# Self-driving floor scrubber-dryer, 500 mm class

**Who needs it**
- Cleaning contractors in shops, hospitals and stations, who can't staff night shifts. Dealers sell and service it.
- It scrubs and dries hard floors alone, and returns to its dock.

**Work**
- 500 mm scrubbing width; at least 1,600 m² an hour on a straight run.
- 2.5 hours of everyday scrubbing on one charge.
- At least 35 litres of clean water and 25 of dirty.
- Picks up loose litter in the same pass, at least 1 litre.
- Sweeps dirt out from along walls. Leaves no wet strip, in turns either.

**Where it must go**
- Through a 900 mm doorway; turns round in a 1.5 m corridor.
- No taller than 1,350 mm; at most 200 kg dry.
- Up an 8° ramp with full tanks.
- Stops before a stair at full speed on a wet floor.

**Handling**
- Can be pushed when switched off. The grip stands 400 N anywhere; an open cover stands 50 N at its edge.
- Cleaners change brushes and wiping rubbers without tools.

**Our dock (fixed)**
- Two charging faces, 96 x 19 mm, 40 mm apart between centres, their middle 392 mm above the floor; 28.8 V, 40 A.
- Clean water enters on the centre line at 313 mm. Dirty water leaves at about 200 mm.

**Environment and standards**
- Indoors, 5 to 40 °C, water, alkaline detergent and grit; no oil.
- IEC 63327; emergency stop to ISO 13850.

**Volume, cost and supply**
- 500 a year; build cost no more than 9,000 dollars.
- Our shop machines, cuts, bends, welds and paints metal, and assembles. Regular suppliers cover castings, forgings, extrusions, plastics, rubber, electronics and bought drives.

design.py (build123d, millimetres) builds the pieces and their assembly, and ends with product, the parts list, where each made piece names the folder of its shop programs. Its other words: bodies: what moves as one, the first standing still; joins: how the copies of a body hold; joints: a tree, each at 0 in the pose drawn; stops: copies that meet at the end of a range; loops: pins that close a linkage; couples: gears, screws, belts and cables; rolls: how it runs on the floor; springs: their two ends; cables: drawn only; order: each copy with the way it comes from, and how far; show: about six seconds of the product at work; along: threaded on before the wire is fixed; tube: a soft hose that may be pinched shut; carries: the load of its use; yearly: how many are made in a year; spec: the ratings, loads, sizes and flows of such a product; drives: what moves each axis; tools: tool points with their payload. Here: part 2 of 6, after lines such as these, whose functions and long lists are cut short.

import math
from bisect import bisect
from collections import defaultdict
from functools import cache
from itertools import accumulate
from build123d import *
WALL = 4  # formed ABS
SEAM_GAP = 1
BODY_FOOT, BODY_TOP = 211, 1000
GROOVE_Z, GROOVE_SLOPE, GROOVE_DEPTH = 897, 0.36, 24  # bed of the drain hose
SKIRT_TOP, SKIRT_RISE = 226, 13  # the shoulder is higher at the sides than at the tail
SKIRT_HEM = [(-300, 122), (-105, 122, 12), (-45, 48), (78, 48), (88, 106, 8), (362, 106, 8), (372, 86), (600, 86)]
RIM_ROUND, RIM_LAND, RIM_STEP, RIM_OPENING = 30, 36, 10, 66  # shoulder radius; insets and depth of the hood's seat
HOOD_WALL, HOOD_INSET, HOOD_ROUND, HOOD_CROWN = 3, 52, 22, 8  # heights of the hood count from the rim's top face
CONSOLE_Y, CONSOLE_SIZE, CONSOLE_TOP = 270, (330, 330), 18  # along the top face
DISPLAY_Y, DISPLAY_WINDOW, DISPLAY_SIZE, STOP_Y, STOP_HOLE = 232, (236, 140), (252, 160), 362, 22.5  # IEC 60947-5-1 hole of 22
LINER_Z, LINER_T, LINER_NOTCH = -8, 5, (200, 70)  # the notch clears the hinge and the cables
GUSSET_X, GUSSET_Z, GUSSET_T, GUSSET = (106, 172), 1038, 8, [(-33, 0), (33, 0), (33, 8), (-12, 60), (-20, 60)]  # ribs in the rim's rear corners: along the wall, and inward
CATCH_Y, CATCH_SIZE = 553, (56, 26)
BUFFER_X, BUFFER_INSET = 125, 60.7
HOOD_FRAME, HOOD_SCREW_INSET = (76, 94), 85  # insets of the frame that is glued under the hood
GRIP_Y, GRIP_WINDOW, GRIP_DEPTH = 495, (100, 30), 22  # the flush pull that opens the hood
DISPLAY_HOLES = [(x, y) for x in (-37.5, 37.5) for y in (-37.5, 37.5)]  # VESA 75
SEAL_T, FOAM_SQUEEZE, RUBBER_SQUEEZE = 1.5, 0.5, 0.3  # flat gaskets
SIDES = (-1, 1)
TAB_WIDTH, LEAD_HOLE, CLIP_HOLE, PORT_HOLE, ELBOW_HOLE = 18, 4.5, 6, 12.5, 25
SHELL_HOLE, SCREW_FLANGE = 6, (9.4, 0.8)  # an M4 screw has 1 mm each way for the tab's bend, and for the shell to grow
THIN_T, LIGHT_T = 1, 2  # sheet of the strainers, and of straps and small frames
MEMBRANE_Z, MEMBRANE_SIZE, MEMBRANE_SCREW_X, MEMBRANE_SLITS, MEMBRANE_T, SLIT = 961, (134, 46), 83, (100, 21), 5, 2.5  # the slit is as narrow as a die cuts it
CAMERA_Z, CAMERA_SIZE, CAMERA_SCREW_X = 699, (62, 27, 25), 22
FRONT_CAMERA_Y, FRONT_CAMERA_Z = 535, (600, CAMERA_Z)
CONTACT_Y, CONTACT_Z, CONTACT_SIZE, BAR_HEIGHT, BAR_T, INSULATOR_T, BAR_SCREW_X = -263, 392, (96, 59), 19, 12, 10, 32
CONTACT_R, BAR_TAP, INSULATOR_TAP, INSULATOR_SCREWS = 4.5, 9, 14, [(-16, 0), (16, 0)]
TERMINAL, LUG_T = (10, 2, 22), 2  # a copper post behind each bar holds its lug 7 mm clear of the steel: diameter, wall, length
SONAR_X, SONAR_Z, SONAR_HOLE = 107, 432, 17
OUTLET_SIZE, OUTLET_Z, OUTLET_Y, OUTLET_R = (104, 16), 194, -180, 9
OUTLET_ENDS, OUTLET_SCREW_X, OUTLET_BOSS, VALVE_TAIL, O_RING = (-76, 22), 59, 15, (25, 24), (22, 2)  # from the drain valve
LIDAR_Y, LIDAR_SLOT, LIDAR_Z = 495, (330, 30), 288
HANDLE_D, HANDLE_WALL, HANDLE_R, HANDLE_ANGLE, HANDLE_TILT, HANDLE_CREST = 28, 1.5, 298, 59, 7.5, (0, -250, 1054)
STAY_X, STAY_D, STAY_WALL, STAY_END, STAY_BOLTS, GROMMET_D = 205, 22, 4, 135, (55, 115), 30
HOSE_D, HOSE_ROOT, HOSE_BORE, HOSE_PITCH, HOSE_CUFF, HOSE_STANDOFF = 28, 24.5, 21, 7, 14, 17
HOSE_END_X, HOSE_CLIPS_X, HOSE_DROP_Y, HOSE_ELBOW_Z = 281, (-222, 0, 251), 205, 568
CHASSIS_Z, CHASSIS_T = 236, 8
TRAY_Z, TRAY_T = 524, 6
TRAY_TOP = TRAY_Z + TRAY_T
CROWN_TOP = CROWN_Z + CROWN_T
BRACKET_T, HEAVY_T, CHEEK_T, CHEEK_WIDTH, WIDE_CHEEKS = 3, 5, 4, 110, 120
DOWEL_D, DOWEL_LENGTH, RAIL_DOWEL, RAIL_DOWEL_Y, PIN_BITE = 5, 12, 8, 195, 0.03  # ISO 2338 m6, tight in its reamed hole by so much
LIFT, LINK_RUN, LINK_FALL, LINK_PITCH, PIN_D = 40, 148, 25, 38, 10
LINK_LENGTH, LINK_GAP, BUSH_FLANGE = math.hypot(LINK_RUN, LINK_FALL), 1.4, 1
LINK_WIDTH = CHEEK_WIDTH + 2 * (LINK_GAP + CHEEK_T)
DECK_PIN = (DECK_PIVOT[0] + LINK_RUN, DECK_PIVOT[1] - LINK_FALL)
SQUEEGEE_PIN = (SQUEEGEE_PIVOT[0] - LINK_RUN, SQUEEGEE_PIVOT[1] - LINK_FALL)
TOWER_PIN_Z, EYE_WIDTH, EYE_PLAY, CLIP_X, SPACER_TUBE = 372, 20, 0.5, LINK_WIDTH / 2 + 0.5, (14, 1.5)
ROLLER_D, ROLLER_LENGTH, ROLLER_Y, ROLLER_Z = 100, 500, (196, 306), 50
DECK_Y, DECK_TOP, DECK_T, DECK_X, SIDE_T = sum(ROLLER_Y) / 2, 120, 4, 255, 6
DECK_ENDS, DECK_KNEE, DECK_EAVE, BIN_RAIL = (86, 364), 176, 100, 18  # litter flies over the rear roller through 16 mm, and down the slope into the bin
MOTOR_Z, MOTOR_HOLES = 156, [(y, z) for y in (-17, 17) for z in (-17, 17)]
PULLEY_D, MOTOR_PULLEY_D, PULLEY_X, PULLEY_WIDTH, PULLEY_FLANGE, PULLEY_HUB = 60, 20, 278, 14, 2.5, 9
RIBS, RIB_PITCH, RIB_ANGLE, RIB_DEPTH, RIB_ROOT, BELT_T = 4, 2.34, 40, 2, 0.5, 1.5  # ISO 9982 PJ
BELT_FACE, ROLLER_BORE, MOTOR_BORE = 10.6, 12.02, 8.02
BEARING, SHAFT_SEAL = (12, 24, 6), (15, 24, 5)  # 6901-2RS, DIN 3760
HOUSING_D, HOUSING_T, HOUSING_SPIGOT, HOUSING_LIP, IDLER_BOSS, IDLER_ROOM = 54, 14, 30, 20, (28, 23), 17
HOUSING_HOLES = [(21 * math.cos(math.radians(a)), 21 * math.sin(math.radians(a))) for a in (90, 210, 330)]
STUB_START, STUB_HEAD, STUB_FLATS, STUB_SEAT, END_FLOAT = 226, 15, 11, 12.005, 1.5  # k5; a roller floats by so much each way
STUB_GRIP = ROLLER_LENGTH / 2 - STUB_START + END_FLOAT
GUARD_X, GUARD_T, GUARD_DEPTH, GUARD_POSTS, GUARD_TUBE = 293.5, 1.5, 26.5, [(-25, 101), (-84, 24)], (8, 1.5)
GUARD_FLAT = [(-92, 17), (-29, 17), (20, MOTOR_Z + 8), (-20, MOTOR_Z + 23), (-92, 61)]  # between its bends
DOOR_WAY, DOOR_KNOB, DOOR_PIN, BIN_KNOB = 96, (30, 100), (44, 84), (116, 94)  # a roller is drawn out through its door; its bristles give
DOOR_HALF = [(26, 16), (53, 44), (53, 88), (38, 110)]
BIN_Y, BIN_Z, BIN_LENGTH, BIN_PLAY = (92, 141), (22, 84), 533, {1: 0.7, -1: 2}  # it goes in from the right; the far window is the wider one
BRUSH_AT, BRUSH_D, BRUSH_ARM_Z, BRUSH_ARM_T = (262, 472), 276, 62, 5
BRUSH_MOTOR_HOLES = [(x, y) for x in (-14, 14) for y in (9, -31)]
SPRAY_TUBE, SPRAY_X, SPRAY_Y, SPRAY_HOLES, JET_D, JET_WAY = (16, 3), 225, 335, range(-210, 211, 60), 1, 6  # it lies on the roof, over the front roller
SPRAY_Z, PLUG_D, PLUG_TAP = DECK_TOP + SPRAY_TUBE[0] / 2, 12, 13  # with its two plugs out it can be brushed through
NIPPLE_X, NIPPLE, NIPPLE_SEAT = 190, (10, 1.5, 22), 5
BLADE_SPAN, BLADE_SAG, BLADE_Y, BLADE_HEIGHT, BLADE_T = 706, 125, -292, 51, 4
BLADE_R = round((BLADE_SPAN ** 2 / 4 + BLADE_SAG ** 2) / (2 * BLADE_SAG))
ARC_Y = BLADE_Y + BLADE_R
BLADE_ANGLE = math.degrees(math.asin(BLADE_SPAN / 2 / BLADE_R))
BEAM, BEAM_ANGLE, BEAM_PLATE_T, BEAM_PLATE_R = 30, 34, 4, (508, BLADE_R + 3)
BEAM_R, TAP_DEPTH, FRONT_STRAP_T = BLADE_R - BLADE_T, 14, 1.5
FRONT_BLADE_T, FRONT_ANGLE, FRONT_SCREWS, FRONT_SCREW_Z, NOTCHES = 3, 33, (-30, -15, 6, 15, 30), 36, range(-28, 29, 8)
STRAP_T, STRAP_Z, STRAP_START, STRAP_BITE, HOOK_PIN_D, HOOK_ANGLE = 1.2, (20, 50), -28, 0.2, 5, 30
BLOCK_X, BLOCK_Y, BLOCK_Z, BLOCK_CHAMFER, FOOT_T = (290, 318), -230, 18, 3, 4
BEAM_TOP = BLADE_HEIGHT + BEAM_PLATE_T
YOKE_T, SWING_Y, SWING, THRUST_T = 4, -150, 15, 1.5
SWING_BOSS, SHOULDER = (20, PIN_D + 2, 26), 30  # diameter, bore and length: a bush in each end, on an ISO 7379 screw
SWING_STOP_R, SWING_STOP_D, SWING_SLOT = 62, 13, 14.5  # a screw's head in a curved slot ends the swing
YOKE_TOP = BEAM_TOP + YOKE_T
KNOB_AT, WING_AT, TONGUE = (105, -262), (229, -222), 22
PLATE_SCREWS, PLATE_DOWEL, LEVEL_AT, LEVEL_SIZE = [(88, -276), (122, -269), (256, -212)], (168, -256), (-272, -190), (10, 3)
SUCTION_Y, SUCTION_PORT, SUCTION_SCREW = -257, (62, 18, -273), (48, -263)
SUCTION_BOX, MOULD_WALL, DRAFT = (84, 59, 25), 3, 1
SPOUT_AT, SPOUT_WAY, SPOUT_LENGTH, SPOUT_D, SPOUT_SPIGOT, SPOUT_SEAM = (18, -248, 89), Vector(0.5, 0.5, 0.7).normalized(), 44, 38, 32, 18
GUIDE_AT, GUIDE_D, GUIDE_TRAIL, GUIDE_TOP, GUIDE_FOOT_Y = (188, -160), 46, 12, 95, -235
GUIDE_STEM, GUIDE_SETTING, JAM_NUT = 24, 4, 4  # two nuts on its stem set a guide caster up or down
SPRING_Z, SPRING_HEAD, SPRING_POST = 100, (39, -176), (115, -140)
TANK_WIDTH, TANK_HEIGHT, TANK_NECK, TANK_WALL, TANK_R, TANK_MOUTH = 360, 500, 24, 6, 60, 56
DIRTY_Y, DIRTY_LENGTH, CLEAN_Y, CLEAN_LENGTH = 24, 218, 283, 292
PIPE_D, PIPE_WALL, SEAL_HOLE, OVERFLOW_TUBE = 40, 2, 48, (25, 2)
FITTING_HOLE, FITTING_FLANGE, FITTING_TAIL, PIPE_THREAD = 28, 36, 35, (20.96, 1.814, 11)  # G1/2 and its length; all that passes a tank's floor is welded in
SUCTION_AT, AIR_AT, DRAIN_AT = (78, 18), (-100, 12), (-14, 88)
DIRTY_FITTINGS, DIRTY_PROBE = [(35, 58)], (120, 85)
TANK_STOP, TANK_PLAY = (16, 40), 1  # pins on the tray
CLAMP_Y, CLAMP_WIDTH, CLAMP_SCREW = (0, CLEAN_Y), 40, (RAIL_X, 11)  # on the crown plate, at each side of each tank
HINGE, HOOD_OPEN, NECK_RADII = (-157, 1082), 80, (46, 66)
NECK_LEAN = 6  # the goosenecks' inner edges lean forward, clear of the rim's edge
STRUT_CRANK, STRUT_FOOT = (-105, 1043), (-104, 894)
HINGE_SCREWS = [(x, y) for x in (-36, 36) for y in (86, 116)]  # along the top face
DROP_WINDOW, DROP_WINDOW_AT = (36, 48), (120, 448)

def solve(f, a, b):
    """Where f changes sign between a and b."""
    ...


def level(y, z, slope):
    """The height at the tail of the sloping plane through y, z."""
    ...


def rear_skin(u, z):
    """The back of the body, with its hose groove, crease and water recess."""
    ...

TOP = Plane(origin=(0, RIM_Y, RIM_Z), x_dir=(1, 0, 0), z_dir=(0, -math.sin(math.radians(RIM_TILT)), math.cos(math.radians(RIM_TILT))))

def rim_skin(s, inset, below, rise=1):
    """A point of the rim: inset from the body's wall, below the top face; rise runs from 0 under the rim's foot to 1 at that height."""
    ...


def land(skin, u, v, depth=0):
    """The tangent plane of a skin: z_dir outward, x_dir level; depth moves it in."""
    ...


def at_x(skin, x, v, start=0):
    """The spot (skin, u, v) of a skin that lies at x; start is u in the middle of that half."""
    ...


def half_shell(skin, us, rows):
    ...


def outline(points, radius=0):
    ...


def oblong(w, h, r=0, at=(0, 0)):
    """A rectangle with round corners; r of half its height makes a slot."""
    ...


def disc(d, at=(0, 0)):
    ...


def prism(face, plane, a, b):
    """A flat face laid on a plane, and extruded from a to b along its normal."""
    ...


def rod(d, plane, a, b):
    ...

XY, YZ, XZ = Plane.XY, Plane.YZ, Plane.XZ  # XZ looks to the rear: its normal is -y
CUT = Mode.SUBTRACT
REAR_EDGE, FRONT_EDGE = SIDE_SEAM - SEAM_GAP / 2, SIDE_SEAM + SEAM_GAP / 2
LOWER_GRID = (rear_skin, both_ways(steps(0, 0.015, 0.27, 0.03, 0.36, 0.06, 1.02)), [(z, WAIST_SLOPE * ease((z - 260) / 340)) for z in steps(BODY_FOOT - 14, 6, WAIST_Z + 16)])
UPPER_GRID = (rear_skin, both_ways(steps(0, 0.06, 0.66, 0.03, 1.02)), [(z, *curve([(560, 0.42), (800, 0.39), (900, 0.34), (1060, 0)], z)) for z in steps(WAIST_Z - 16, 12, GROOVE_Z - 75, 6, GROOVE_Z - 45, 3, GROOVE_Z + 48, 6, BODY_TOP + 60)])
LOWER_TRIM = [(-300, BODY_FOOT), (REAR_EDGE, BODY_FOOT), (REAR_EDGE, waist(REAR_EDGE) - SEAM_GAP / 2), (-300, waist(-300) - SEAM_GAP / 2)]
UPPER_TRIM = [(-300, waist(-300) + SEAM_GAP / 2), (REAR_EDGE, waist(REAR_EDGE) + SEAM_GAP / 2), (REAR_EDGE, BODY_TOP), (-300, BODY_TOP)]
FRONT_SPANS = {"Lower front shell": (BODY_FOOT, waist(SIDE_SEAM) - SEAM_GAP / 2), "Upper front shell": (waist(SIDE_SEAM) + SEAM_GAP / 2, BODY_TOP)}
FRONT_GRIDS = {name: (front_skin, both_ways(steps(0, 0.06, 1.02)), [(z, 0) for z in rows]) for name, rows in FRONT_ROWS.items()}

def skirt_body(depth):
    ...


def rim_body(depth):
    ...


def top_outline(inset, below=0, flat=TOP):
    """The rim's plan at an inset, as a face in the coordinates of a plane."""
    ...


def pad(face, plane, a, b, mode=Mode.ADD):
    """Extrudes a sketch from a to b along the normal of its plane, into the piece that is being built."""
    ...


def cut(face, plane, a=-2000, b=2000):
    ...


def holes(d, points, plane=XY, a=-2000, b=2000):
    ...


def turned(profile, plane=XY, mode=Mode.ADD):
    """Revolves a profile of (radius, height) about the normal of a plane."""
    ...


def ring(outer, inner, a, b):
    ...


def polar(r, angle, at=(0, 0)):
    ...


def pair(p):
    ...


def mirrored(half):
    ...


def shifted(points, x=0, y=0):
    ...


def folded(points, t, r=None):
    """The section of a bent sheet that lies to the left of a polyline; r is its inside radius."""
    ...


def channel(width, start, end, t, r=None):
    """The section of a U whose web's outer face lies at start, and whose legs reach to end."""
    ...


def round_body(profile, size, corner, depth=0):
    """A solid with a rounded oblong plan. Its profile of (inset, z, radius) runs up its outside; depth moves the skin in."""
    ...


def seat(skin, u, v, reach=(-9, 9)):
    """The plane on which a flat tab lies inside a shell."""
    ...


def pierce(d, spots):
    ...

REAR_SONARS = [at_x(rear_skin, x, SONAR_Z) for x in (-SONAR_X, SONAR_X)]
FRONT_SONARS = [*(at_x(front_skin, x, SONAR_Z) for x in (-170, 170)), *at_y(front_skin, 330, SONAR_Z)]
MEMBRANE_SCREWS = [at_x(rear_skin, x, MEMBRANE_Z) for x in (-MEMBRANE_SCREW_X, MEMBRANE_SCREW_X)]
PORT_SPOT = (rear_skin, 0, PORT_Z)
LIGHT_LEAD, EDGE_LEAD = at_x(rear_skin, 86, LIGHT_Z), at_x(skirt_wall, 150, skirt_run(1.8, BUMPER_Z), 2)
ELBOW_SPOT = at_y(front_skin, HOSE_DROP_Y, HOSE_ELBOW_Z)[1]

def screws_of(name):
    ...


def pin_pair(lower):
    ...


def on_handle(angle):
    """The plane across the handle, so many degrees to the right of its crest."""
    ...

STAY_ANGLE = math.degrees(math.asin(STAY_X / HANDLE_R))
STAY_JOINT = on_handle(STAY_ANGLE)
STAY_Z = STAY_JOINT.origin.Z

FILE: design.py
@cache
def make_tank_stop():
    with BuildPart() as p:
        pad(disc(TANK_STOP[0]), XY, 0, TANK_STOP[1])
    return p.part


@cache
def make_tank_clamp():
    """Origin on the crown plate, between its screws; its lip lies on the shoulder of the tank toward -x."""
    web, h = TANK_WIDTH / 2 + 6 - CLAMP_SCREW[0], TRAY_TOP + TANK_HEIGHT - CROWN_TOP
    with BuildPart() as p:
        pad(folded([(web - 33, h), (web, h), (web, 0), (12, 0)], BRACKET_T), XZ, -CLAMP_WIDTH / 2, CLAMP_WIDTH / 2)
        holes(5.5, [(0, side * CLAMP_SCREW[1]) for side in SIDES])
    return p.part


CONTACT_BACK = CONTACT_Y + BAR_T + INSULATOR_T
BAR_Z = (CONTACT_SIZE[1] - BAR_HEIGHT) / 2
BAR_SCREWS = [p for side in SIDES for p in pair((BAR_SCREW_X, side * BAR_Z))]
TERMINALS, BAR_TAPS = [(0, side * BAR_Z) for side in SIDES], [*pair((BAR_SCREW_X, 0)), (0, 0)]


@cache
def make_contact_bracket():
    """Origin behind the middle of the insulator."""
    top = TRAY_Z - CONTACT_Z
    with BuildPart() as p:
        pad(folded([(60, top), (0, top), (0, -38)], HEAVY_T), YZ, -56, 56)
        for side in SIDES:
            cut(oblong(88, 18, 8, (0, side * BAR_Z)), XZ)
        holes(5.5, INSULATOR_SCREWS, XZ)
    return p.part


# ---------------------------------------------------------------- lifts
@cache
def make_lift_link():
    """Origin on one pin, the other pin along +y."""
    width, middle = LINK_WIDTH, LINK_LENGTH / 2
    with BuildPart() as p:
        pad(channel(width, 20, -11, CHEEK_T), XZ, -LINK_LENGTH - 11, 11)
        pad(Pos(middle, 0) * outline(mirrored([(middle + 10, -10, 10), (middle + 10, 10, 10), (20, 10, 1.5), (20, 21)])), YZ, -width, width, Mode.INTERSECT)
        holes(PIN_D + 2, [(0, 0), (LINK_LENGTH, 0)], YZ)
    return p.part


PIN_R, PIN_END, PIN_LEAD = PIN_D / 2 - 0.02, 67, 3
PIN_PROFILE = [(PIN_R, 0), (PIN_R, CLIP_X), (4, CLIP_X), (4, CLIP_X + 1.1), (PIN_R, CLIP_X + 1.1), (PIN_R, PIN_END - PIN_LEAD), (PIN_R - 1, PIN_END)]  # grooves for DIN 6799 8


@cache
def make_link_pin():
    with BuildPart() as p:
        turned([(0, -PIN_END), *((r, -z) for r, z in PIN_PROFILE[:0:-1]), *PIN_PROFILE[1:], (0, PIN_END)])
    return p.part


def sawn_tube(d, wall, length):
    with BuildPart() as p:
        pad(disc(d) - disc(d - 2 * wall), XY, 0, length)
    return p.part


SHORT_SPACER, LONG_SPACER, HINGE_SPACER = ((width - EYE_WIDTH) / 2 - CHEEK_T - EYE_PLAY for width in (CHEEK_WIDTH, WIDE_CHEEKS, LINK_WIDTH))


@cache
def make_short_spacer():
    return sawn_tube(*SPACER_TUBE, SHORT_SPACER)


@cache
def make_long_spacer():
    return sawn_tube(*SPACER_TUBE, LONG_SPACER)


@cache
def make_hinge_spacer():
    return sawn_tube(*SPACER_TUBE, HINGE_SPACER)


# ---------------------------------------------------------------- brush deck; its pieces are drawn at their height over the floor
@cache
def make_deck_housing():
    """Its rear wall ends in the rail that the litter bin slides on."""
    (rear, front), sill = DECK_ENDS, BIN_Z[0] - DECK_T
    with BuildPart() as p:
        pad(folded([(front, 44), (front, DECK_TOP), (DECK_KNEE, DECK_TOP), (rear, DECK_EAVE), (rear, sill), (rear + BIN_RAIL, sill)], DECK_T), YZ, -DECK_X, DECK_X)
        holes(JET_WAY, [(x, SPRAY_Y) for x in SPRAY_HOLES])
    return p.part


def deck_side(side):
    """Origin on the floor under the motor; the plate lies in y and z, about x = 0. It bears one roller's drive, and has a doorway for the other roller."""
    rear, front, top, play = DECK_ENDS[0] - DECK_Y - 4, DECK_ENDS[1] - DECK_Y + 4, DECK_TOP + 1, BIN_PLAY[side]
    driven, idle = ((y - DECK_Y, ROLLER_Z) for y in ROLLER_Y[::side])
    with BuildPart() as p:
        pad(outline([(rear, 14, 6), (94, 14, 10), (front, 34, 10), (front, top, 6), (66, top, 8), (28, MOTOR_Z + 32, 14), (-28, MOTOR_Z + 32, 14), (-66, top, 8), (-90, top, 20), (rear, DECK_EAVE + 2, 6)]), YZ, -SIDE_T / 2, SIDE_T / 2)
        cut(oblong(BIN_Y[1] - BIN_Y[0] + 2 * play, BIN_Z[1] - BIN_Z[0] + play, 1, (sum(BIN_Y) / 2 - DECK_Y, (sum(BIN_Z) + play) / 2)), YZ)
        cut(disc(DOOR_WAY, idle) + oblong(DOOR_WAY, ROLLER_Z, at=(idle[0], ROLLER_Z / 2)), YZ)
        holes(HOUSING_SPIGOT + 0.2, [driven], YZ)
        holes(DOWEL_D - PIN_BITE, shifted(pair(DOOR_PIN), idle[0]), YZ)
        holes(4, [*shifted(HOUSING_HOLES, *driven), *((side * y, z) for y, z in GUARD_POSTS)], YZ)
        holes(6, [*shifted(pair(DOOR_KNOB), idle[0]), (BIN_KNOB[0] - DECK_Y, BIN_KNOB[1])], YZ)
        cut(oblong(12, 60, 6, (0, MOTOR_Z + 22)), YZ)  # the motor's shaft drops in from above
        for at in shifted(MOTOR_HOLES, 0, MOTOR_Z):
            cut(oblong(5.5, 9.5, 2.75, at), YZ)  # slots to tension the belt
    return p.part


@cache
def make_left_deck_side():
    return deck_side(-1)


@cache
def make_right_deck_side():
    return deck_side(1)


@cache
def make_roller_door():
    """Origin on the floor under its roller; it lies in y and z, from x = 0 outward."""
    with BuildPart() as p:
        pad(outline(mirrored(DOOR_HALF), 8), YZ, 0, SIDE_T)
        holes(HOUSING_SPIGOT + 0.2, [(0, ROLLER_Z)], YZ)
        holes(DOWEL_D + 0.1, pair(DOOR_PIN), YZ)
        holes(4, shifted(HOUSING_HOLES, 0, ROLLER_Z), YZ)
        holes(6.6, pair(DOOR_KNOB), YZ)
    return p.part


@cache
def make_deck_lug():
    """Origin on the deck, under the pins."""
    low = DECK_PIN[1] - DECK_TOP
    with BuildPart() as p:
        pad(channel(CHEEK_WIDTH, 0, low + LINK_PITCH + 13, CHEEK_T), XZ, -30, 30)
        pad(outline(mirrored([(30, -1), (30, 14, 6), (13, low + LINK_PITCH + 13, 10)])), YZ, -60, 60, Mode.INTERSECT)
        holes(PIN_D, pin_pair((0, low)), YZ)
    return p.part


@cache
def make_spray_bar():
    d, wall = SPRAY_TUBE
    with BuildPart() as p:
        pad(disc(d) - disc(d - 2 * wall), YZ, -SPRAY_X, SPRAY_X)
        holes(JET_D, [(x, 0) for x in SPRAY_HOLES], b=0)
        holes(NIPPLE[0], [(NIPPLE_X, 0)], XZ, b=0)
        for a in (-SPRAY_X, SPRAY_X - PLUG_TAP):
            holes(PLUG_D, [(0, 0)], YZ, a, a + PLUG_TAP)
    return p.part


@cache
def make_feed_nipple():
    return sawn_tube(*NIPPLE)


@cache
def make_brush_arm():
    """Origin on the side brush's axis."""
    back = DECK_ENDS[1] - BRUSH_AT[1]
    with BuildPart() as p:
        pad(outline([(-90, back), (-10, back), (-10, back + 8, 3), (22, -50, 20), (22, 20, 16), (-22, 20, 16), (-24, -40, 30)]), XY, -BRUSH_ARM_T / 2, BRUSH_ARM_T / 2)
        holes(12.5, [(0, 0)])
        holes(4.5, BRUSH_MOTOR_HOLES)
    return p.part


SEAT_END, IDLER_POINT = 2 * BEARING[2], IDLER_ROOM + HOUSING_LIP / 2 * math.tan(math.radians(20))
HOUSING_BORE = [(BEARING[1] / 2 + 0.5, -SIDE_T), (BEARING[1] / 2, 0.5 - SIDE_T), (BEARING[1] / 2, SEAT_END), (HOUSING_LIP / 2, SEAT_END)]  # H7 for the seal and two bearings
HOUSING_RIM = [(HOUSING_SPIGOT / 2 - 0.5, -SIDE_T), (HOUSING_SPIGOT / 2, 0.5 - SIDE_T), (HOUSING_SPIGOT / 2, 0), (HOUSING_D / 2 - 0.5, 0), (HOUSING_D / 2, 0.5), (HOUSING_D / 2, HOUSING_T - 0.5), (HOUSING_D / 2 - 0.5, HOUSING_T)]
IDLER_CAP = [(IDLER_BOSS[0] / 2, HOUSING_T), (IDLER_BOSS[0] / 2, IDLER_BOSS[1] - 1), (IDLER_BOSS[0] / 2 - 1, IDLER_BOSS[1])]


@cache
def make_bearing_housing():
    """Origin on the face of the plate that its spigot sits in."""
    with BuildPart() as p:
        turned([*HOUSING_RIM, (HOUSING_LIP / 2, HOUSING_T), *HOUSING_BORE[::-1]])
        holes(4.5, HOUSING_HOLES)
    return p.part


@cache
def make_idler_housing():
    """The same, with its outer end closed."""
    with BuildPart() as p:
        turned([*HOUSING_RIM, *IDLER_CAP, (0, IDLER_BOSS[1]), (0, IDLER_POINT), (HOUSING_LIP / 2, IDLER_ROOM), *HOUSING_BORE[::-1]])
        holes(4.5, HOUSING_HOLES)
    return p.part


SIDE_OUT = DECK_X + SIDE_T
STUB_GROOVE = SEAT_END
STUB_SPANS = {"Drive stub": (STUB_START - SIDE_OUT, PULLEY_X + PULLEY_WIDTH - SIDE_OUT), "Idler stub": (STUB_START - SIDE_OUT - SIDE_T, STUB_GROOVE + 4)}
STUB_FLAT_START = PULLEY_X - SIDE_OUT + 2


def stub(back, tip):
    """Origin at the shoulder. Its two flats fit the roller's socket."""
    r, head = STUB_SEAT / 2, STUB_HEAD / 2 - 0.02
    turned([(0, back), (head - 1, back), (head, back + 1), (head, -0.5), (head - 0.5, 0), (r, 0), (r, STUB_GROOVE), (4.5, STUB_GROOVE), (4.5, STUB_GROOVE + 1.3), (r, STUB_GROOVE + 1.3), (r, tip - 0.5), (r - 0.5, tip), (0, tip)])
    for side in SIDES:
        cut(oblong(20, 4, at=(0, side * (STUB_FLATS / 2 + 2))), XY, back - 1, back + STUB_GRIP)


@cache
def make_drive_stub():
    with BuildPart() as p:
        stub(*STUB_SPANS["Drive stub"])
        cut(oblong(20, 4, at=(0, BEARING[0] / 2 + 1)), XY, STUB_FLAT_START)  # for the pulley's set screw
    return p.part


@cache
def make_idler_stub():
    with BuildPart() as p:
        stub(*STUB_SPANS["Idler stub"])
    return p.part


RIB_PLACES = [RIB_PITCH * (k - (RIBS - 1) / 2) for k in range(RIBS)]


def ribbed(r, depth, middle=0):
    """The corners (radius, height) of the poly-V profile, cut so deep from the radius r."""
    def half(down):
        return RIB_ROOT / 2 + (RIB_DEPTH - down) * math.tan(math.radians(RIB_ANGLE / 2))
    return [(r - down, middle + z + side * half(down)) for z in RIB_PLACES for side, down in ((-1, 0), (-1, depth), (1, depth), (1, 0))]


def pulley(d, bore, screw, hub=0):
    """The set screw sits in the hub, or else under the ribs."""
    r, rim, flange = d / 2, d / 2 + PULLEY_FLANGE, (PULLEY_WIDTH - BELT_FACE) / 2
    with BuildPart() as p:
        turned([(bore / 2, 0), (rim, 0), (rim, flange), (r, flange), *ribbed(r, RIB_DEPTH, PULLEY_WIDTH / 2), (r, PULLEY_WIDTH - flange), (rim, PULLEY_WIDTH - flange), (rim, PULLEY_WIDTH),
                (bore / 2 + 0.5, PULLEY_WIDTH), (bore / 2, PULLEY_WIDTH - 0.5)])
        if hub:
            turned(ring(d, bore, -hub, 0))
        holes(screw, [(0, -hub / 2 if hub else PULLEY_WIDTH / 2)], XZ, b=0)
    return p.part


@cache
def make_roller_pulley():
    return pulley(PULLEY_D, ROLLER_BORE, 5)


@cache
def make_motor_pulley():
    return pulley(MOTOR_PULLEY_D, MOTOR_BORE, 4, PULLEY_HUB)


GUARD_SPACER = GUARD_X - SIDE_OUT


@cache
def make_guard_spacer():
    return sawn_tube(*GUARD_TUBE, GUARD_SPACER)


@cache
def make_belt_guard():
    """Drawn for the rear roller's belt; origin as for the deck's side."""
    with BuildPart() as p:
        pad(outline(GUARD_FLAT), YZ, 0, GUARD_T)
        corners = [Vector(0, *corner) for corner in GUARD_FLAT]
        for a, b in zip(corners, corners[1:] + corners[:1]):
            edge = Plane(a, x_dir=(b - a).cross(Vector(1, 0, 0)), z_dir=a - b)
            pad(folded([(2 * GUARD_T, GUARD_T - GUARD_DEPTH), (2 * GUARD_T, GUARD_T), (-1, GUARD_T)], GUARD_T), edge, 1 - (b - a).length, -1)
        holes(4.5, GUARD_POSTS, YZ)
    return p.part


def sheet_box(length, width, heights, t, lip=0):
    """A tray with walls of the given heights at -y, at +y and at both ends; lip turns the first two outward."""
    y, x = width / 2, length / 2
    points = [(-y, heights[0]), (-y, 0), (y, 0), (y, heights[1])]
    if lip:
        points = [(-y - lip, heights[0] - t), (-y, heights[0] - t), (-y, 0), (y, 0), (y, heights[1] - t), (y + lip, heights[1] - t)]
    pad(folded(points, t), YZ, -x + 3 * t, x - 3 * t)
    pad(channel(length, 0, heights[2], t), XZ, -y + 3 * t, y - 3 * t)


@cache
def make_litter_bin():
    """It holds 1.5 litres; the litter comes in over its front wall."""
    with BuildPart() as p:
        height = BIN_Z[1] - BIN_Z[0]
        sheet_box(BIN_LENGTH, BIN_Y[1] - BIN_Y[0], (height,) * 3, THIN_T)
        holes(3.5, [(x, y) for x in range(-225, 226, 30) for y in (-9, 9)], b=2)
        holes(22, [(0, height - 20)], YZ)  # finger holes
    return p.part


# ---------------------------------------------------------------- squeegee; origin at the centre of its arcs, on the floor
def arc_point(r, angle):
    """Angles count from the tail toward +x."""
    return polar(r, angle - 90)


def arc(r, a, b):
    return Edge.make_three_point_arc(arc_point(r, a), arc_point(r, (a + b) / 2), arc_point(r, b))


def arc_strip(inner, outer, a, b):
    return Face(Wire([arc(outer, a, b), Edge.make_line(arc_point(outer, b), arc_point(inner, b)), arc(inner, b, a), Edge.make_line(arc_point(inner, a), arc_point(outer, a))]))


def radial(r, angle, z=0):
    """The plane that touches an arc; its normal points away from the centre."""
    return Plane((*arc_point(r, angle), z), x_dir=(*polar(1, angle), 0), z_dir=(*arc_point(1, angle), 0))


def on_arc(at):
    return shifted(pair(at), 0, -ARC_Y)


FRONT_R = BEAM_R - BEAM
STRAP_R = BLADE_R - STRAP_BITE
HOOK_R = STRAP_R + STRAP_T + HOOK_PIN_D / 2 + 0.05
HOOK_PINS = [arc_point(HOOK_R, side * HOOK_ANGLE) for side in SIDES]
BEAM_SCREWS = [p for spot in PLATE_SCREWS for p in on_arc(spot)]
PORT_OUTLINE = oblong(*SUCTION_PORT[:2], SUCTION_PORT[1] / 2, (0, SUCTION_PORT[2] - ARC_Y))


@cache
def make_squeegee_beam():
    with BuildPart() as p:
        pad(arc_strip(FRONT_R, BEAM_R, -BEAM_ANGLE, BEAM_ANGLE), XY, BLADE_HEIGHT - BEAM, BLADE_HEIGHT)
        cut(PORT_OUTLINE, XY)
        holes(8, on_arc(KNOB_AT))
        holes(6, on_arc(WING_AT), a=BLADE_HEIGHT - TAP_DEPTH)
        holes(4, [*on_arc(SUCTION_SCREW), *BEAM_SCREWS], a=BLADE_HEIGHT - TAP_DEPTH)
        holes(DOWEL_D + 0.1, on_arc(PLATE_DOWEL), a=BEAM_TOP - DOWEL_LENGTH - 1)
        for angle in FRONT_SCREWS:
            holes(5, [(0, 0)], radial(FRONT_R, angle, FRONT_SCREW_Z), -1, TAP_DEPTH)
    return p.part

@cache
def make_beam_plate():
    inner, outer = BEAM_PLATE_R
    ear = [arc_point(outer, HOOK_ANGLE - 2), (BLOCK_X[0] - 10, BLOCK_Y - ARC_Y - 1), (BLOCK_X[1] - BLOCK_CHAMFER - 1, BLOCK_Y - ARC_Y - 1), (BLOCK_X[1], BLOCK_Y - ARC_Y + BLOCK_CHAMFER),
           (BLOCK_X[1], arc_point(BEAM_R, BEAM_ANGLE + 1)[1]), arc_point(inner, BEAM_ANGLE)]
    with BuildPart() as p:
        edges = [Edge.make_line((side * a[0], a[1]), (side * b[0], b[1])) for side in SIDES for a, b in zip(ear, ear[1:])]
        pad(Face(Wire([arc(outer, 2 - HOOK_ANGLE, HOOK_ANGLE - 2), arc(inner, -BEAM_ANGLE, BEAM_ANGLE), *edges])), XY, BLADE_HEIGHT, BEAM_TOP)
        pad(oblong(110, 32, 8, (0, SUCTION_Y + SUCTION_BOX[1] / 2 - 15 - ARC_Y)), XY, BLADE_HEIGHT, BEAM_TOP)  # the suction box's floor
        cut(PORT_OUTLINE, XY)
        holes(9, on_arc(KNOB_AT))
        holes(6.6, on_arc(WING_AT))
        holes(4.5, [*on_arc(SUCTION_SCREW), *BEAM_SCREWS])
        holes(HOOK_PIN_D - PIN_BITE, HOOK_PINS)
        holes(DOWEL_D - PIN_BITE, on_arc(PLATE_DOWEL))
    return p.part


BLOCK_SECTION = shifted([(BLOCK_X[0], BLOCK_Y), (BLOCK_X[1] - BLOCK_CHAMFER, BLOCK_Y), (BLOCK_X[1], BLOCK_Y + BLOCK_CHAMFER),
                         *((x, ARC_Y - round(math.sqrt((BLADE_R + 1) ** 2 - x * x), 1)) for x in BLOCK_X[::-1])], -BLOCK_X[0], -BLOCK_Y)
BLOCK_LENGTH = BLADE_HEIGHT - BLOCK_Z


@cache
def make_end_block():
    with BuildPart() as p:
        pad(outline(BLOCK_SECTION), XY, 0, BLOCK_LENGTH)
    return p.part


FOOT_PIN = (HOOK_PINS[1][0] - BLOCK_X[0], HOOK_PINS[1][1] + ARC_Y - BLOCK_Y)


@cache
def make_pin_foot():
    """It is welded under an end block, and takes the lower end of the hook pin in a notch. Origin as for the block."""
    toe = shifted([arc_point(BLADE_R + 1.5, HOOK_ANGLE + 0.8), arc_point(BLADE_R + 1.5, HOOK_ANGLE - 0.9), arc_point(BLADE_R + 10, HOOK_ANGLE - 0.9)], -BLOCK_X[0], ARC_Y - BLOCK_Y)
    with BuildPart() as p:
        pad(outline([*BLOCK_SECTION[:4], *toe]), XY, 0, FOOT_T)
        holes(HOOK_PIN_D + 0.2, [FOOT_PIN])
    return p.part


@cache
def make_rear_blade():
    with BuildPart() as p:
        pad(arc_strip(BEAM_R, BLADE_R, -BLADE_ANGLE, BLADE_ANGLE), XY, 0, BLADE_HEIGHT)
    return p.part


@cache
def make_front_blade():
    with BuildPart() as p:
        pad(arc_strip(FRONT_R - FRONT_BLADE_T, FRONT_R, -FRONT_ANGLE, FRONT_ANGLE), XY, 0, BLADE_HEIGHT)
        for angle in NOTCHES:  # they let the water in
            cut(oblong(7, 18, 3.5), radial(FRONT_R, angle), -6, 2)
        for angle in FRONT_SCREWS:
            holes(5.5, [(0, 0)], radial(FRONT_R, angle, FRONT_SCREW_Z), -6, 2)
    return p.part


FRONT_STRAP_R = FRONT_R - FRONT_BLADE_T - FRONT_STRAP_T


@cache
def make_front_strap():
    with BuildPart() as p:
        pad(arc_strip(FRONT_STRAP_R, FRONT_R - FRONT_BLADE_T, 1 - FRONT_ANGLE, FRONT_ANGLE - 1), XY, FRONT_SCREW_Z - 12, FRONT_SCREW_Z + 12)
        for angle in FRONT_SCREWS:
            holes(5.5, [(0, 0)], radial(FRONT_R, angle, FRONT_SCREW_Z), -8, 2)
    return p.part


@cache
def make_rear_strap():
    """Its right end is curled round a pin; the latch draws its left end toward the other."""
    end = Plane((*arc_point(STRAP_R, HOOK_ANGLE - 1), 0), x_dir=(*polar(1, HOOK_ANGLE - 1), 0))
    pin, r = end.to_local_coords(Vector(HOOK_PINS[1])), HOOK_PIN_D / 2 + 0.15
    far, out = pin.X + r + STRAP_T - 0.1, -2 * (r + STRAP_T)
    with BuildPart() as p:
        pad(arc_strip(STRAP_R, STRAP_R + STRAP_T, STRAP_START, HOOK_ANGLE - 1), XY, *STRAP_Z)
        pad(folded([(pin.X - 5, out), (far, out), (far, 0), (0, 0)], STRAP_T, r), end, *STRAP_Z)
    return p.part


YOKE_TONGUE = shifted([(-TONGUE / 2, -2), (-TONGUE / 2, -TONGUE / 2), (TONGUE / 2, -TONGUE / 2), (TONGUE / 2, 1)], *KNOB_AT)
YOKE_HALF = [(58, -222, 4), (74, -264, 6), *((*p, r) for p, r in zip(YOKE_TONGUE, (2, 6, 6, 2))), (250, -226, 8), (243, -192, 8), (150, -212, 10), (SPRING_POST[0] + 10, -196, 10), (SPRING_POST[0] + 10, SPRING_POST[1] - 16), (SPRING_POST[0] - 10, SPRING_POST[1] - 16), (70, -158, 10), (26, SWING_Y + 14, 14), (12, SWING_Y + SWING_STOP_R + 12, 10)]


@cache
def make_squeegee_yoke():
    """Origin on the swing axis, at its underside. Its two horns take the centring springs."""
    x, y, z = SPRING_POST[0], SPRING_POST[1] - SWING_Y, SPRING_Z - BEAM_TOP
    with BuildPart() as p:
        pad(outline([(q[0], q[1] - SWING_Y, *q[2:]) for q in mirrored(YOKE_HALF)]), XY, 0, YOKE_T)
        for side in SIDES:
            pad(folded([(y - 20, 0), (y + YOKE_T, 0), (y + YOKE_T, z + 7)], YOKE_T), YZ, side * x - 10, side * x + 10)
        holes(4.5, pair((x - 4, z)), XZ)
        holes(9, shifted(pair(KNOB_AT), 0, -SWING_Y))
        for at in shifted(pair(WING_AT), 0, -SWING_Y - 12):
            cut(oblong(6.6, 30.6, 3.3, at), XY)  # open slots, so that the beam slides in from the rear
        holes(8.2, [(0, 0), (0, SWING_STOP_R)])
    return p.part


HEAD_Z = YOKE_TOP + THRUST_T + BUSH_FLANGE


@cache
def make_lift_head():
    """Origin on the swing axis, at its underside."""
    y, z = SQUEEGEE_PIN[0] - SWING_Y, SQUEEGEE_PIN[1] - HEAD_Z
    back, top = SPRING_HEAD[1] - SWING_Y, z + LINK_PITCH + 12
    with BuildPart() as p:
        pad(channel(CHEEK_WIDTH, 0, top, CHEEK_T), XZ, -y - 14, 14)
        pad(outline([(-14, -1), (y + 14, -1), (y + 14, top, 11), (y - 13, top, 11), (-14, 16, 4)]), YZ, -60, 60, Mode.INTERSECT)
        pad(folded([(back, SPRING_Z - HEAD_Z + 12), (back, 0), (0, 0)], CHEEK_T), YZ, -45, 45)
        pad(oblong(68, 56, 12, (0, SWING_STOP_R - 11)), XY, 0, CHEEK_T)
        reach = SWING - math.degrees((SWING_SLOT - SWING_STOP_D) / 2 / SWING_STOP_R)
        slot = arc_strip(SWING_STOP_R - SWING_SLOT / 2, SWING_STOP_R + SWING_SLOT / 2, 180 - reach, 180 + reach)
        cut(slot + [disc(SWING_SLOT, arc_point(SWING_STOP_R, 180 + side * reach)) for side in SIDES], XY)
        holes(PIN_D, pin_pair((y, z)), YZ)
        holes(SWING_BOSS[0] + 0.2, [(0, 0)])
        holes(4.5, pair((SPRING_HEAD[0], SPRING_Z - HEAD_Z)), XZ)
    return p.part


@cache
def make_swing_boss():
    d, bore, length = SWING_BOSS
    with BuildPart() as p:
        turned(ring(d, bore, 0, length))
    return p.part


GUIDE_SEAT = GUIDE_TOP + GUIDE_SETTING + JAM_NUT


@cache
def make_guide_bracket():
    """Origin on the yoke's top, on the axis of the guide caster."""
    h, rise = GUIDE_SEAT - YOKE_TOP, -42
    with BuildPart() as p:
        pad(folded([(GUIDE_FOOT_Y - GUIDE_AT[1], 0), (rise, 0), (rise, h), (14, h)], YOKE_T), YZ, -16, 16)
        holes(9, [(0, 0)])
    return p.part


def drafted(face, a, b):
    """A sketch extruded along z from a to b, narrowing toward b."""
    return Solid.extrude_taper(XY.offset(a) * (face if b > a else -face), (0, 0, b - a), DRAFT)


def suction_room():
    room = drafted(oblong(*(size - 2 * MOULD_WALL for size in SUCTION_BOX[:2]), 10), 0, SUCTION_BOX[2] - MOULD_WALL)
    return room.fillet(1.5, room.edges().group_by(Axis.Z)[-1])


SUCTION_FLANGE, SUCTION_Z = oblong(108, SUCTION_BOX[1] + 2, 6), BEAM_TOP + SEAL_T - RUBBER_SQUEEZE


@cache
def make_suction_gasket():
    with BuildPart() as p:
        pad(SUCTION_FLANGE - oblong(*(size - 2 * MOULD_WALL for size in SUCTION_BOX[:2]), 10), XY, 0, SEAL_T)
        holes(4.5, shifted(pair(SUCTION_SCREW), 0, -SUCTION_Y))
    return p.part


@cache
def make_suction_box():
    """Origin at its underside, over the beam."""
    with BuildPart() as p:
        add(drafted(oblong(*SUCTION_BOX[:2], 13), 0, SUCTION_BOX[2]))
        fillet(p.edges().group_by(Axis.Z)[-1], 4)
        pad(SUCTION_FLANGE, XY, 0, MOULD_WALL)
        add(suction_room(), mode=CUT)
        holes(SPOUT_SPIGOT, [(SPOUT_AT[0], SPOUT_AT[1] - SUCTION_Y)])
        holes(4.5, shifted(pair(SUCTION_SCREW), 0, -SUCTION_Y))
    return p.part


SPRING_ENDS = [(Vector(side * (SPRING_HEAD[0] + 6.5), SPRING_HEAD[1] + CHEEK_T + 0.5, SPRING_Z), Vector(side * (SPRING_POST[0] - 11), SPRING_POST[1] - 1, SPRING_Z)) for side in SIDES]
SPRING_D, SPRING_WIRE, SPRING_LENGTH = 12, 1.6, round((SPRING_ENDS[0][1] - SPRING_ENDS[0][0]).length, 1)


@cache
def make_centring_spring():
    return sawn_tube(SPRING_D, SPRING_WIRE, SPRING_LENGTH)


# ---------------------------------------------------------------- shells
def window(size, z, x=0, r=4):
    return oblong(size[0] + 1.5, size[1] + 1.5, r, (x, z))


LOWER_WINDOWS = [window(CONTACT_SIZE, CONTACT_Z, r=5)]
UPPER_WINDOWS = [window(CAMERA_SIZE, CAMERA_Z), window(MEMBRANE_SIZE, MEMBRANE_Z, r=MEMBRANE_SIZE[1] / 2 + 0.75)]
FRONT_WINDOWS = {"Upper front shell": [window(CAMERA_SIZE, z) for z in FRONT_CAMERA_Z],
                 "Lower front shell": [oblong(*LIDAR_SLOT, LIDAR_SLOT[1] / 2, (0, LIDAR_Z)), *(oblong(*DROP_WINDOW, 8, at) for at in pair(DROP_WINDOW_AT))]}
FRONT_HOLES = {"Upper front shell": (ELBOW_HOLE, [ELBOW_SPOT]), "Lower front shell": (SONAR_HOLE, FRONT_SONARS)}


def groove_spot(u):
    return rear_skin, u, solve(lambda z: level(rear_skin(u, z)[1], z, GROOVE_SLOPE) - GROOVE_Z, 700, 950)


def groove_at(x):
    return groove_spot(solve(lambda u: land(*groove_spot(u), -HOSE_STANDOFF).origin.X - x, -0.9, 0.9))


CLIP_SPOTS = [groove_at(x) for x in HOSE_CLIPS_X]


def formed_half(grid, trim, windows):
    add(half_shell(*grid))
    pad(outline(trim), YZ, -400, 400, Mode.INTERSECT)
    for face in windows:
        cut(face, XZ)


@cache
def make_lower_rear_shell():
    with BuildPart() as p:
        formed_half(LOWER_GRID, LOWER_TRIM, LOWER_WINDOWS)
        pierce(SHELL_HOLE, screws_of("Lower rear shell"))
        pierce(SONAR_HOLE, REAR_SONARS)
        pierce(PORT_HOLE, [PORT_SPOT])
    return p.part


@cache
def make_upper_rear_shell():
    with BuildPart() as p:
        formed_half(UPPER_GRID, UPPER_TRIM, UPPER_WINDOWS)
        pierce(SHELL_HOLE, screws_of("Upper rear shell"))
        pierce(LEAD_HOLE, MEMBRANE_SCREWS)
        pierce(CLIP_HOLE, CLIP_SPOTS)
    return p.part


def front_shell(name):
    low, high = FRONT_SPANS[name]
    with BuildPart() as p:
        formed_half(FRONT_GRIDS[name], [(FRONT_EDGE, low), (600, low), (600, high), (FRONT_EDGE, high)], FRONT_WINDOWS[name])
        pierce(SHELL_HOLE, screws_of(name))
        pierce(*FRONT_HOLES[name])
    return p.part


@cache
def make_lower_front_shell():
    return front_shell("Lower front shell")


@cache
def make_upper_front_shell():
    return front_shell("Upper front shell")


OUTLET_NOTCH = oblong(OUTLET_SIZE[0] + 2, 60, 4, (0, OUTLET_Z + 29))
SKIRT_TRIMS = {"Rear skirt": [*SKIRT_HEM[:5], (REAR_EDGE, SKIRT_HEM[4][1]), (REAR_EDGE, SKIRT_TOP), (-300, SKIRT_TOP)],
               "Front skirt": [(FRONT_EDGE, SKIRT_HEM[5][1]), *SKIRT_HEM[5:], (600, SKIRT_TOP), (FRONT_EDGE, SKIRT_TOP)]}


def skirt_half(name):
    add(skirt_body(0))
    pad(outline(SKIRT_TRIMS[name]), YZ, -400, 400, Mode.INTERSECT)
    add(skirt_body(WALL), mode=CUT)
    pierce(SHELL_HOLE, screws_of(name))


@cache
def make_rear_skirt():
    with BuildPart() as p:
        skirt_half("Rear skirt")
        cut(OUTLET_NOTCH, XZ, 0)
    return p.part


@cache
def make_front_skirt():
    with BuildPart() as p:
        skirt_half("Front skirt")
        pierce(LEAD_HOLE, [EDGE_LEAD])
    return p.part


@cache
def rim_opening():
    """In plan, with the tongue that the hood's catch stands on."""
    tongue = oblong(CATCH_SIZE[0] + 30, 80, 8, (0, TOP.from_local_coords((0, CATCH_Y - CATCH_SIZE[1] / 2 - 3, -RIM_STEP)).Y + 40))
    face = top_outline(RIM_OPENING, RIM_STEP, XY) - tongue
    return face.fillet_2d(6, face.vertices().group_by(Axis.Y)[-1])


@cache
def make_rim():
    with BuildPart() as p:
        add(rim_body(0))
        cut(oblong(1000, 1400), XY, 0, BODY_TOP + SEAM_GAP)
        add(rim_body(WALL), mode=CUT)
        cut(rim_opening(), XY)
        cut(oblong(28, 16, 6, (0, -119)), XY)  # way for the strut's sleeve when the hood is open
        holes(GROMMET_D, pair((STAY_X, STAY_Z)), XZ, 0)
        pierce(SHELL_HOLE, screws_of("Rim"))
        pierce(LEAD_HOLE, [LIGHT_LEAD])
    return p.part


@cache
def make_rim_rib():
    """Origin on the rim's wall; y runs up the wall, and z inward."""
    with BuildPart() as p:
        pad(outline(GUSSET), YZ, -GUSSET_T / 2, GUSSET_T / 2)
    return p.part


def hood_body(depth):
    r, z = HOOD_ROUND - depth, HOOD_CROWN - HOOD_ROUND
    pan = Solid.make_loft([Pos(0, 0, z + r * math.sin(a)) * top_outline(HOOD_INSET + HOOD_ROUND - r * math.cos(a), RIM_STEP).outer_wire() for a in (math.radians(k) for k in range(5, 91, 17))])
    console = round_body(((-14, 1, 0), (30, CONSOLE_TOP, 24), (70, CONSOLE_TOP, 0)), CONSOLE_SIZE, 70, depth)
    return pan + Pos(0, CONSOLE_Y) * console


HOOD_EDGE = 1.2 - RIM_STEP
DISPLAY_OUTLINE = oblong(*DISPLAY_WINDOW, 6, (0, DISPLAY_Y))
GRIP_OUTLINE = oblong(*GRIP_WINDOW, 6, (0, GRIP_Y))
HOOD_ROOF, LINER_TOP = HOOD_CROWN - HOOD_WALL, LINER_Z + LINER_T
DISPLAY_TOP = CONSOLE_TOP - HOOD_WALL - SEAL_T + FOAM_SQUEEZE


def on_rim(s, inset):
    """A point of the rim's ledge, in the hood's coordinates."""
    return tuple(TOP.to_local_coords(Vector(rim_skin(s, inset, RIM_STEP))))[:2]


HOOD_SCREWS = [tuple(round(v) for v in on_rim(side * s, HOOD_SCREW_INSET)) for s in (0.25, 0.8, 1.3, 1.8) for side in SIDES]
BUFFERS = pair(on_rim(solve(lambda s: on_rim(s, BUFFER_INSET)[0] - BUFFER_X, 1, 2), BUFFER_INSET))


@cache
def make_hood():
    """Origin on the rear edge of the rim's top face."""
    with BuildPart() as p:
        add(hood_body(0))
        cut(oblong(1000, 1600), XY, -50, HOOD_EDGE)
        add(hood_body(HOOD_WALL), mode=CUT)
        cut(DISPLAY_OUTLINE, XY)
        cut(GRIP_OUTLINE, XY)
        holes(STOP_HOLE, [(0, STOP_Y)])
    return p.part


@cache
def make_hood_liner():
    with BuildPart() as p:
        pad(top_outline(HOOD_INSET + 7, RIM_STEP), XY, LINER_Z, LINER_TOP)
        holes(5.5, HINGE_SCREWS)
        holes(4.5, [*HOOD_SCREWS, *shifted(DISPLAY_HOLES, 0, DISPLAY_Y)])
        cut(oblong(*(size + 4 for size in GRIP_WINDOW), 8, (0, GRIP_Y)), XY)
        holes(40, [(0, STOP_Y)])
        holes(12.1, [(0, CATCH_Y)])
        for at in pair((88, 136)):
            cut(oblong(44, 40, 12, at), XY)  # ways for the cables
        cut(oblong(LINER_NOTCH[0], 2 * LINER_NOTCH[1], 3), XY)
    return p.part


@cache
def make_hood_frame():
    with BuildPart() as p:
        pad(top_outline(HOOD_FRAME[0], RIM_STEP) - top_outline(HOOD_FRAME[1], RIM_STEP), XY, LINER_TOP, HOOD_ROOF)
        holes(5, HOOD_SCREWS)  # for heat-set inserts
    return p.part


@cache
def make_hinge_plate():
    """It lies on the liner, and takes the hinge's screws."""
    (x, rear), (_, front) = HINGE_SCREWS[2:]
    with BuildPart() as p:
        pad(oblong(2 * x + 16, front - rear + 15, 7, (0, (front + rear) / 2)), XY, LINER_TOP, LINER_TOP + HEAVY_T)
        holes(5, HINGE_SCREWS)
    return p.part


@cache
def make_display_gasket():
    with BuildPart() as p:
        pad(oblong(*DISPLAY_SIZE, 8) - oblong(*(size + 2 for size in DISPLAY_WINDOW), 7), XY, 0, SEAL_T)
    return p.part


@cache
def make_catch_plate():
    with BuildPart() as p:
        pad(oblong(*CATCH_SIZE, 3), XY, 0, LINER_Z + RIM_STEP)
    return p.part


def on_top(at):
    """A point (y, z) of the robot in the hood's coordinates."""
    return tuple(TOP.to_local_coords(Vector(0, *at)))[1:]


@cache
def make_hood_hinge():
    """Two goosenecks under one web, in the hood's coordinates; they swing round the rim's ledge."""
    axis, (inner, outer), start, end = on_top(HINGE), NECK_RADII, 72, 130
    neck = [(axis[0] + 11, axis[1] - inner + 1, 3), (axis[0] + inner, axis[1] - inner + 1, 30), (axis[0] + inner + NECK_LEAN, LINER_Z - 14, 8), (start, LINER_Z - 10, 1.5), (start, 5), (end, 5), (end, LINER_Z - 18, 8),
            (axis[0] + outer + 6, LINER_Z - 26, 8), (axis[0] + outer + 4, axis[1] - outer - 2, 50), (axis[0] - 10, axis[1] - outer, 14), (axis[0] - 10, axis[1] + 10, 10), (axis[0] + 11, axis[1] + 10, 10)]
    with BuildPart() as p:
        pad(channel(LINK_WIDTH, LINER_Z, -110, CHEEK_T), XZ, -end, 20)
        pad(outline(neck), YZ, -70, 70, Mode.INTERSECT)
        holes(PIN_D + 2, [axis], YZ)
        holes(PIN_D, [on_top(STRUT_CRANK)], YZ)
        holes(5.5, HINGE_SCREWS)
    return p.part


@cache
def make_handle():
    """Origin at its crest, in its own plane."""
    with BuildPart() as p:
        revolve(Plane((*polar(HANDLE_R, -90 - HANDLE_ANGLE, (0, HANDLE_R)), 0), z_dir=(*polar(1, -HANDLE_ANGLE), 0)) * (disc(HANDLE_D) - disc(HANDLE_D - 2 * HANDLE_WALL)), Axis((0, HANDLE_R, 0), (0, 0, 1)), 2 * HANDLE_ANGLE)
    return p.part


def cope(side):
    """The plane across the handle where a stay meets it, seen from that stay's origin."""
    plane = on_handle(STAY_ANGLE + 2.5)
    (x, y, z), way = plane.origin - STAY_JOINT.origin, plane.z_dir
    return Plane((side * x, y, z), z_dir=(side * way.X, way.Y, way.Z))


STAY_START, COPE_D = -6, HANDLE_D + 1


def stay(side):
    """Origin on the handle's centre line."""
    with BuildPart() as p:
        pad(disc(STAY_D) - disc(STAY_D - 2 * STAY_WALL), XZ, STAY_JOINT.origin.Y - STAY_END, -STAY_START)
        holes(COPE_D, [(0, 0)], cope(side), -50, 50)
        holes(6.6, [(y - STAY_JOINT.origin.Y, 0) for y in STAY_BOLTS], YZ)
    return p.part.solids().sort_by(SortBy.VOLUME)[-1]


@cache
def make_left_stay():
    return stay(-1)


@cache
def make_right_stay():
    return stay(1)


GROMMET_LAND = land(*at_x(rear_skin, STAY_X, STAY_Z))
GROMMET_LEAN = math.degrees(math.acos(-GROMMET_LAND.z_dir.Y))
GROMMET_FLANGE = Plane((0, 0, 0), x_dir=(0, 1, 0), z_dir=(math.sin(math.radians(GROMMET_LEAN)), 0, math.cos(math.radians(GROMMET_LEAN))))


@cache
def make_stay_grommet():
    """The stay runs along z; the flange lies aslant on the rim."""
    with BuildPart() as p:
        pad(oblong(46, 58, 23), GROMMET_FLANGE, -0.4, 2.6)
        add(rod(GROMMET_D, XY, -40, 40) & prism(oblong(90, 90), GROMMET_FLANGE, -9, 0))
        holes(STAY_D - 0.6, [(0, 0)])
    return p.part


MEMBRANE_BACK = land(rear_skin, 0, MEMBRANE_Z, 7.5)


@cache
def make_membrane():
    """The plug of the manual charger is pushed through its cross, into the socket behind it."""
    with BuildPart() as p:
        pad(oblong(MEMBRANE_SIZE[0] - 1, MEMBRANE_SIZE[1] - 1, MEMBRANE_SIZE[1] / 2 - 0.5), XY, 0, MEMBRANE_T)
        cut(oblong(MEMBRANE_SLITS[0], SLIT) + oblong(SLIT, MEMBRANE_SLITS[1]), XY)
    return p.part


EAR = Plane(MEMBRANE_BACK.location.inverse() * seat(*MEMBRANE_SCREWS[1]).location)
EAR_SLOPE = -EAR.z_dir.X / EAR.z_dir.Z


@cache
def make_membrane_frame():
    """Its ears are bent to lie on the shell."""
    knee, tip = EAR.origin.X - (EAR.origin.Z - 0.14) / EAR_SLOPE, (EAR.origin.X + 9, EAR.origin.Z + 9 * EAR_SLOPE - 0.14)
    with BuildPart() as p:
        pad(folded([tip, (knee, 0), (-knee, 0), (-tip[0], tip[1])], LIGHT_T), XZ, -23, 23)
        pad(outline(mirrored([(knee - 10, -23, 4), (knee - 6, -9, 1.5), (tip[0] + 1, -9), (tip[0] + 1, 9), (knee - 6, 9, 1.5), (knee - 10, 23, 4)])), XY, -20, 5, Mode.INTERSECT)
        cut(oblong(MEMBRANE_SLITS[0] + 6, MEMBRANE_SLITS[1] + 7, 12), XY)
        for side in SIDES:
            holes(4.5, [(0, 0)], Plane((side * EAR.origin.X, EAR.origin.Y, EAR.origin.Z), z_dir=(side * EAR.z_dir.X, 0, EAR.z_dir.Z)), -5, 5)
    return p.part


@cache
def make_contact_insulator():
    """It looks along +z; origin on its back."""
    with BuildPart() as p:
        pad(oblong(*CONTACT_SIZE, CONTACT_R), XY, 0, INSULATOR_T + BAR_T)
        for side in SIDES:
            cut(oblong(CONTACT_SIZE[0] + 2, BAR_HEIGHT + 2, at=(0, side * (BAR_Z + 1))), XY, INSULATOR_T)
        holes(5.5, BAR_SCREWS)
        holes(TERMINAL[0] + 0.5, TERMINALS)
        holes(5, INSULATOR_SCREWS, b=INSULATOR_TAP)
    return p.part


def bar_plan():
    return outline(mirrored([(CONTACT_SIZE[0] / 2, -BAR_HEIGHT / 2), (CONTACT_SIZE[0] / 2, BAR_HEIGHT / 2, CONTACT_R)]))


@cache
def make_charging_bar():
    """Origin on its back; the round corners are on its +y side."""
    with BuildPart() as p:
        pad(bar_plan(), XY, 0, BAR_T)
        holes(5, BAR_TAPS, b=BAR_TAP)
    return p.part


@cache
def make_terminal_post():
    return sawn_tube(*TERMINAL)


PORT_PROFILE = [(3.5, -30), (4.5, -30), (5, -29.5), (5, -16), (5.5, -16), (6, -15.5), (6, 0), (9, 0), (9, 10), (8, 11), (3.5, 11)]


@cache
def make_water_port():
    with BuildPart() as p:
        turned(PORT_PROFILE)  # M12 x 1, and a 10 mm tail for the hose
    return p.part


OUTLET_FLOOR, OUTLET_ROOF, OUTLET_SOCKET = OUTLET_Z - CHASSIS_Z, OUTLET_Z + OUTLET_SIZE[1] - CHASSIS_Z, -6


def outlet_section(inset):
    """Its sides narrow downward."""
    half, lean = OUTLET_SIZE[0] / 2 - inset, OUTLET_SIZE[1] * math.tan(math.radians(DRAFT))
    return outline(mirrored([(half - lean, OUTLET_FLOOR + inset, OUTLET_R - inset), (half, OUTLET_ROOF - inset, 0.3 * inset)]))


def outlet_room():
    """A side core forms it, and is drawn out through the mouth."""
    rear, front = OUTLET_ENDS[0], OUTLET_ENDS[1] - MOULD_WALL
    return Solid.make_loft([(XZ.offset(-y) * outlet_section(inset)).outer_wire() for y, inset in ((rear, MOULD_WALL - 0.5), (front, MOULD_WALL + 0.5))], ruled=True)


def outlet_bosses():
    """The hollows under its two screws."""
    return [Pos(x, 0) * drafted(disc(OUTLET_BOSS - 4.5), OUTLET_ROOF - MOULD_WALL, -MOULD_WALL) for x in (-OUTLET_SCREW_X, OUTLET_SCREW_X)]


@cache
def make_dock_outlet():
    """A closed duct from the drain valve to the dock, with more than twice the valve's section. Origin under the valve, at the chassis' underside."""
    with BuildPart() as p:
        pad(outlet_section(0), XZ, -OUTLET_ENDS[1] - 1, -OUTLET_ENDS[0])
        add(drafted(oblong(300, 200, at=(0, OUTLET_ENDS[1] - 100)), OUTLET_ROOF, OUTLET_FLOOR), mode=Mode.INTERSECT)
        pad(oblong(2 * OUTLET_SCREW_X + OUTLET_BOSS + 1, OUTLET_BOSS + 5, 8), XY, OUTLET_ROOF - MOULD_WALL, OUTLET_ROOF)
        add([Pos(x, 0) * drafted(disc(OUTLET_BOSS), OUTLET_ROOF, 0) for x in (-OUTLET_SCREW_X, OUTLET_SCREW_X)])
        add(drafted(disc(VALVE_TAIL[0] + 2 * MOULD_WALL + 1), OUTLET_ROOF, OUTLET_SOCKET))
        add([outlet_room(), *outlet_bosses()], mode=CUT)
        add(drafted(disc(VALVE_TAIL[0] + 0.7), OUTLET_SOCKET, OUTLET_ROOF - MOULD_WALL - 1), mode=CUT)
        holes(4.5, pair((OUTLET_SCREW_X, 0)))
    return p.part


# ---------------------------------------------------------------- tanks; origin in the middle of the bottom
NECK_TOP = TANK_HEIGHT + TANK_NECK
TANK_PROFILE = ((TANK_R, 0, 0), (0, 0, 20), *(q for z in (125, 250, 375) for q in ((0, z - 22, 10), (8, z - 9, 10), (8, z + 9, 10), (0, z + 22, 10))), (0, TANK_HEIGHT, 20), (34, TANK_HEIGHT, 6), (35, NECK_TOP, 7), (TANK_R, NECK_TOP, 0))


def tank_plan(length, inset):
    return oblong(TANK_WIDTH - 2 * inset, length - 2 * inset, TANK_R - inset)


def tank_body(length, depth):
    return round_body(TANK_PROFILE, (TANK_WIDTH, length), TANK_R, depth)

DIRTY_HOLES = {PIPE_D: shifted([SUCTION_AT, AIR_AT, DRAIN_AT], 0, -DIRTY_Y), FITTING_HOLE: shifted([*DIRTY_FITTINGS, DIRTY_PROBE], 0, -DIRTY_Y)}
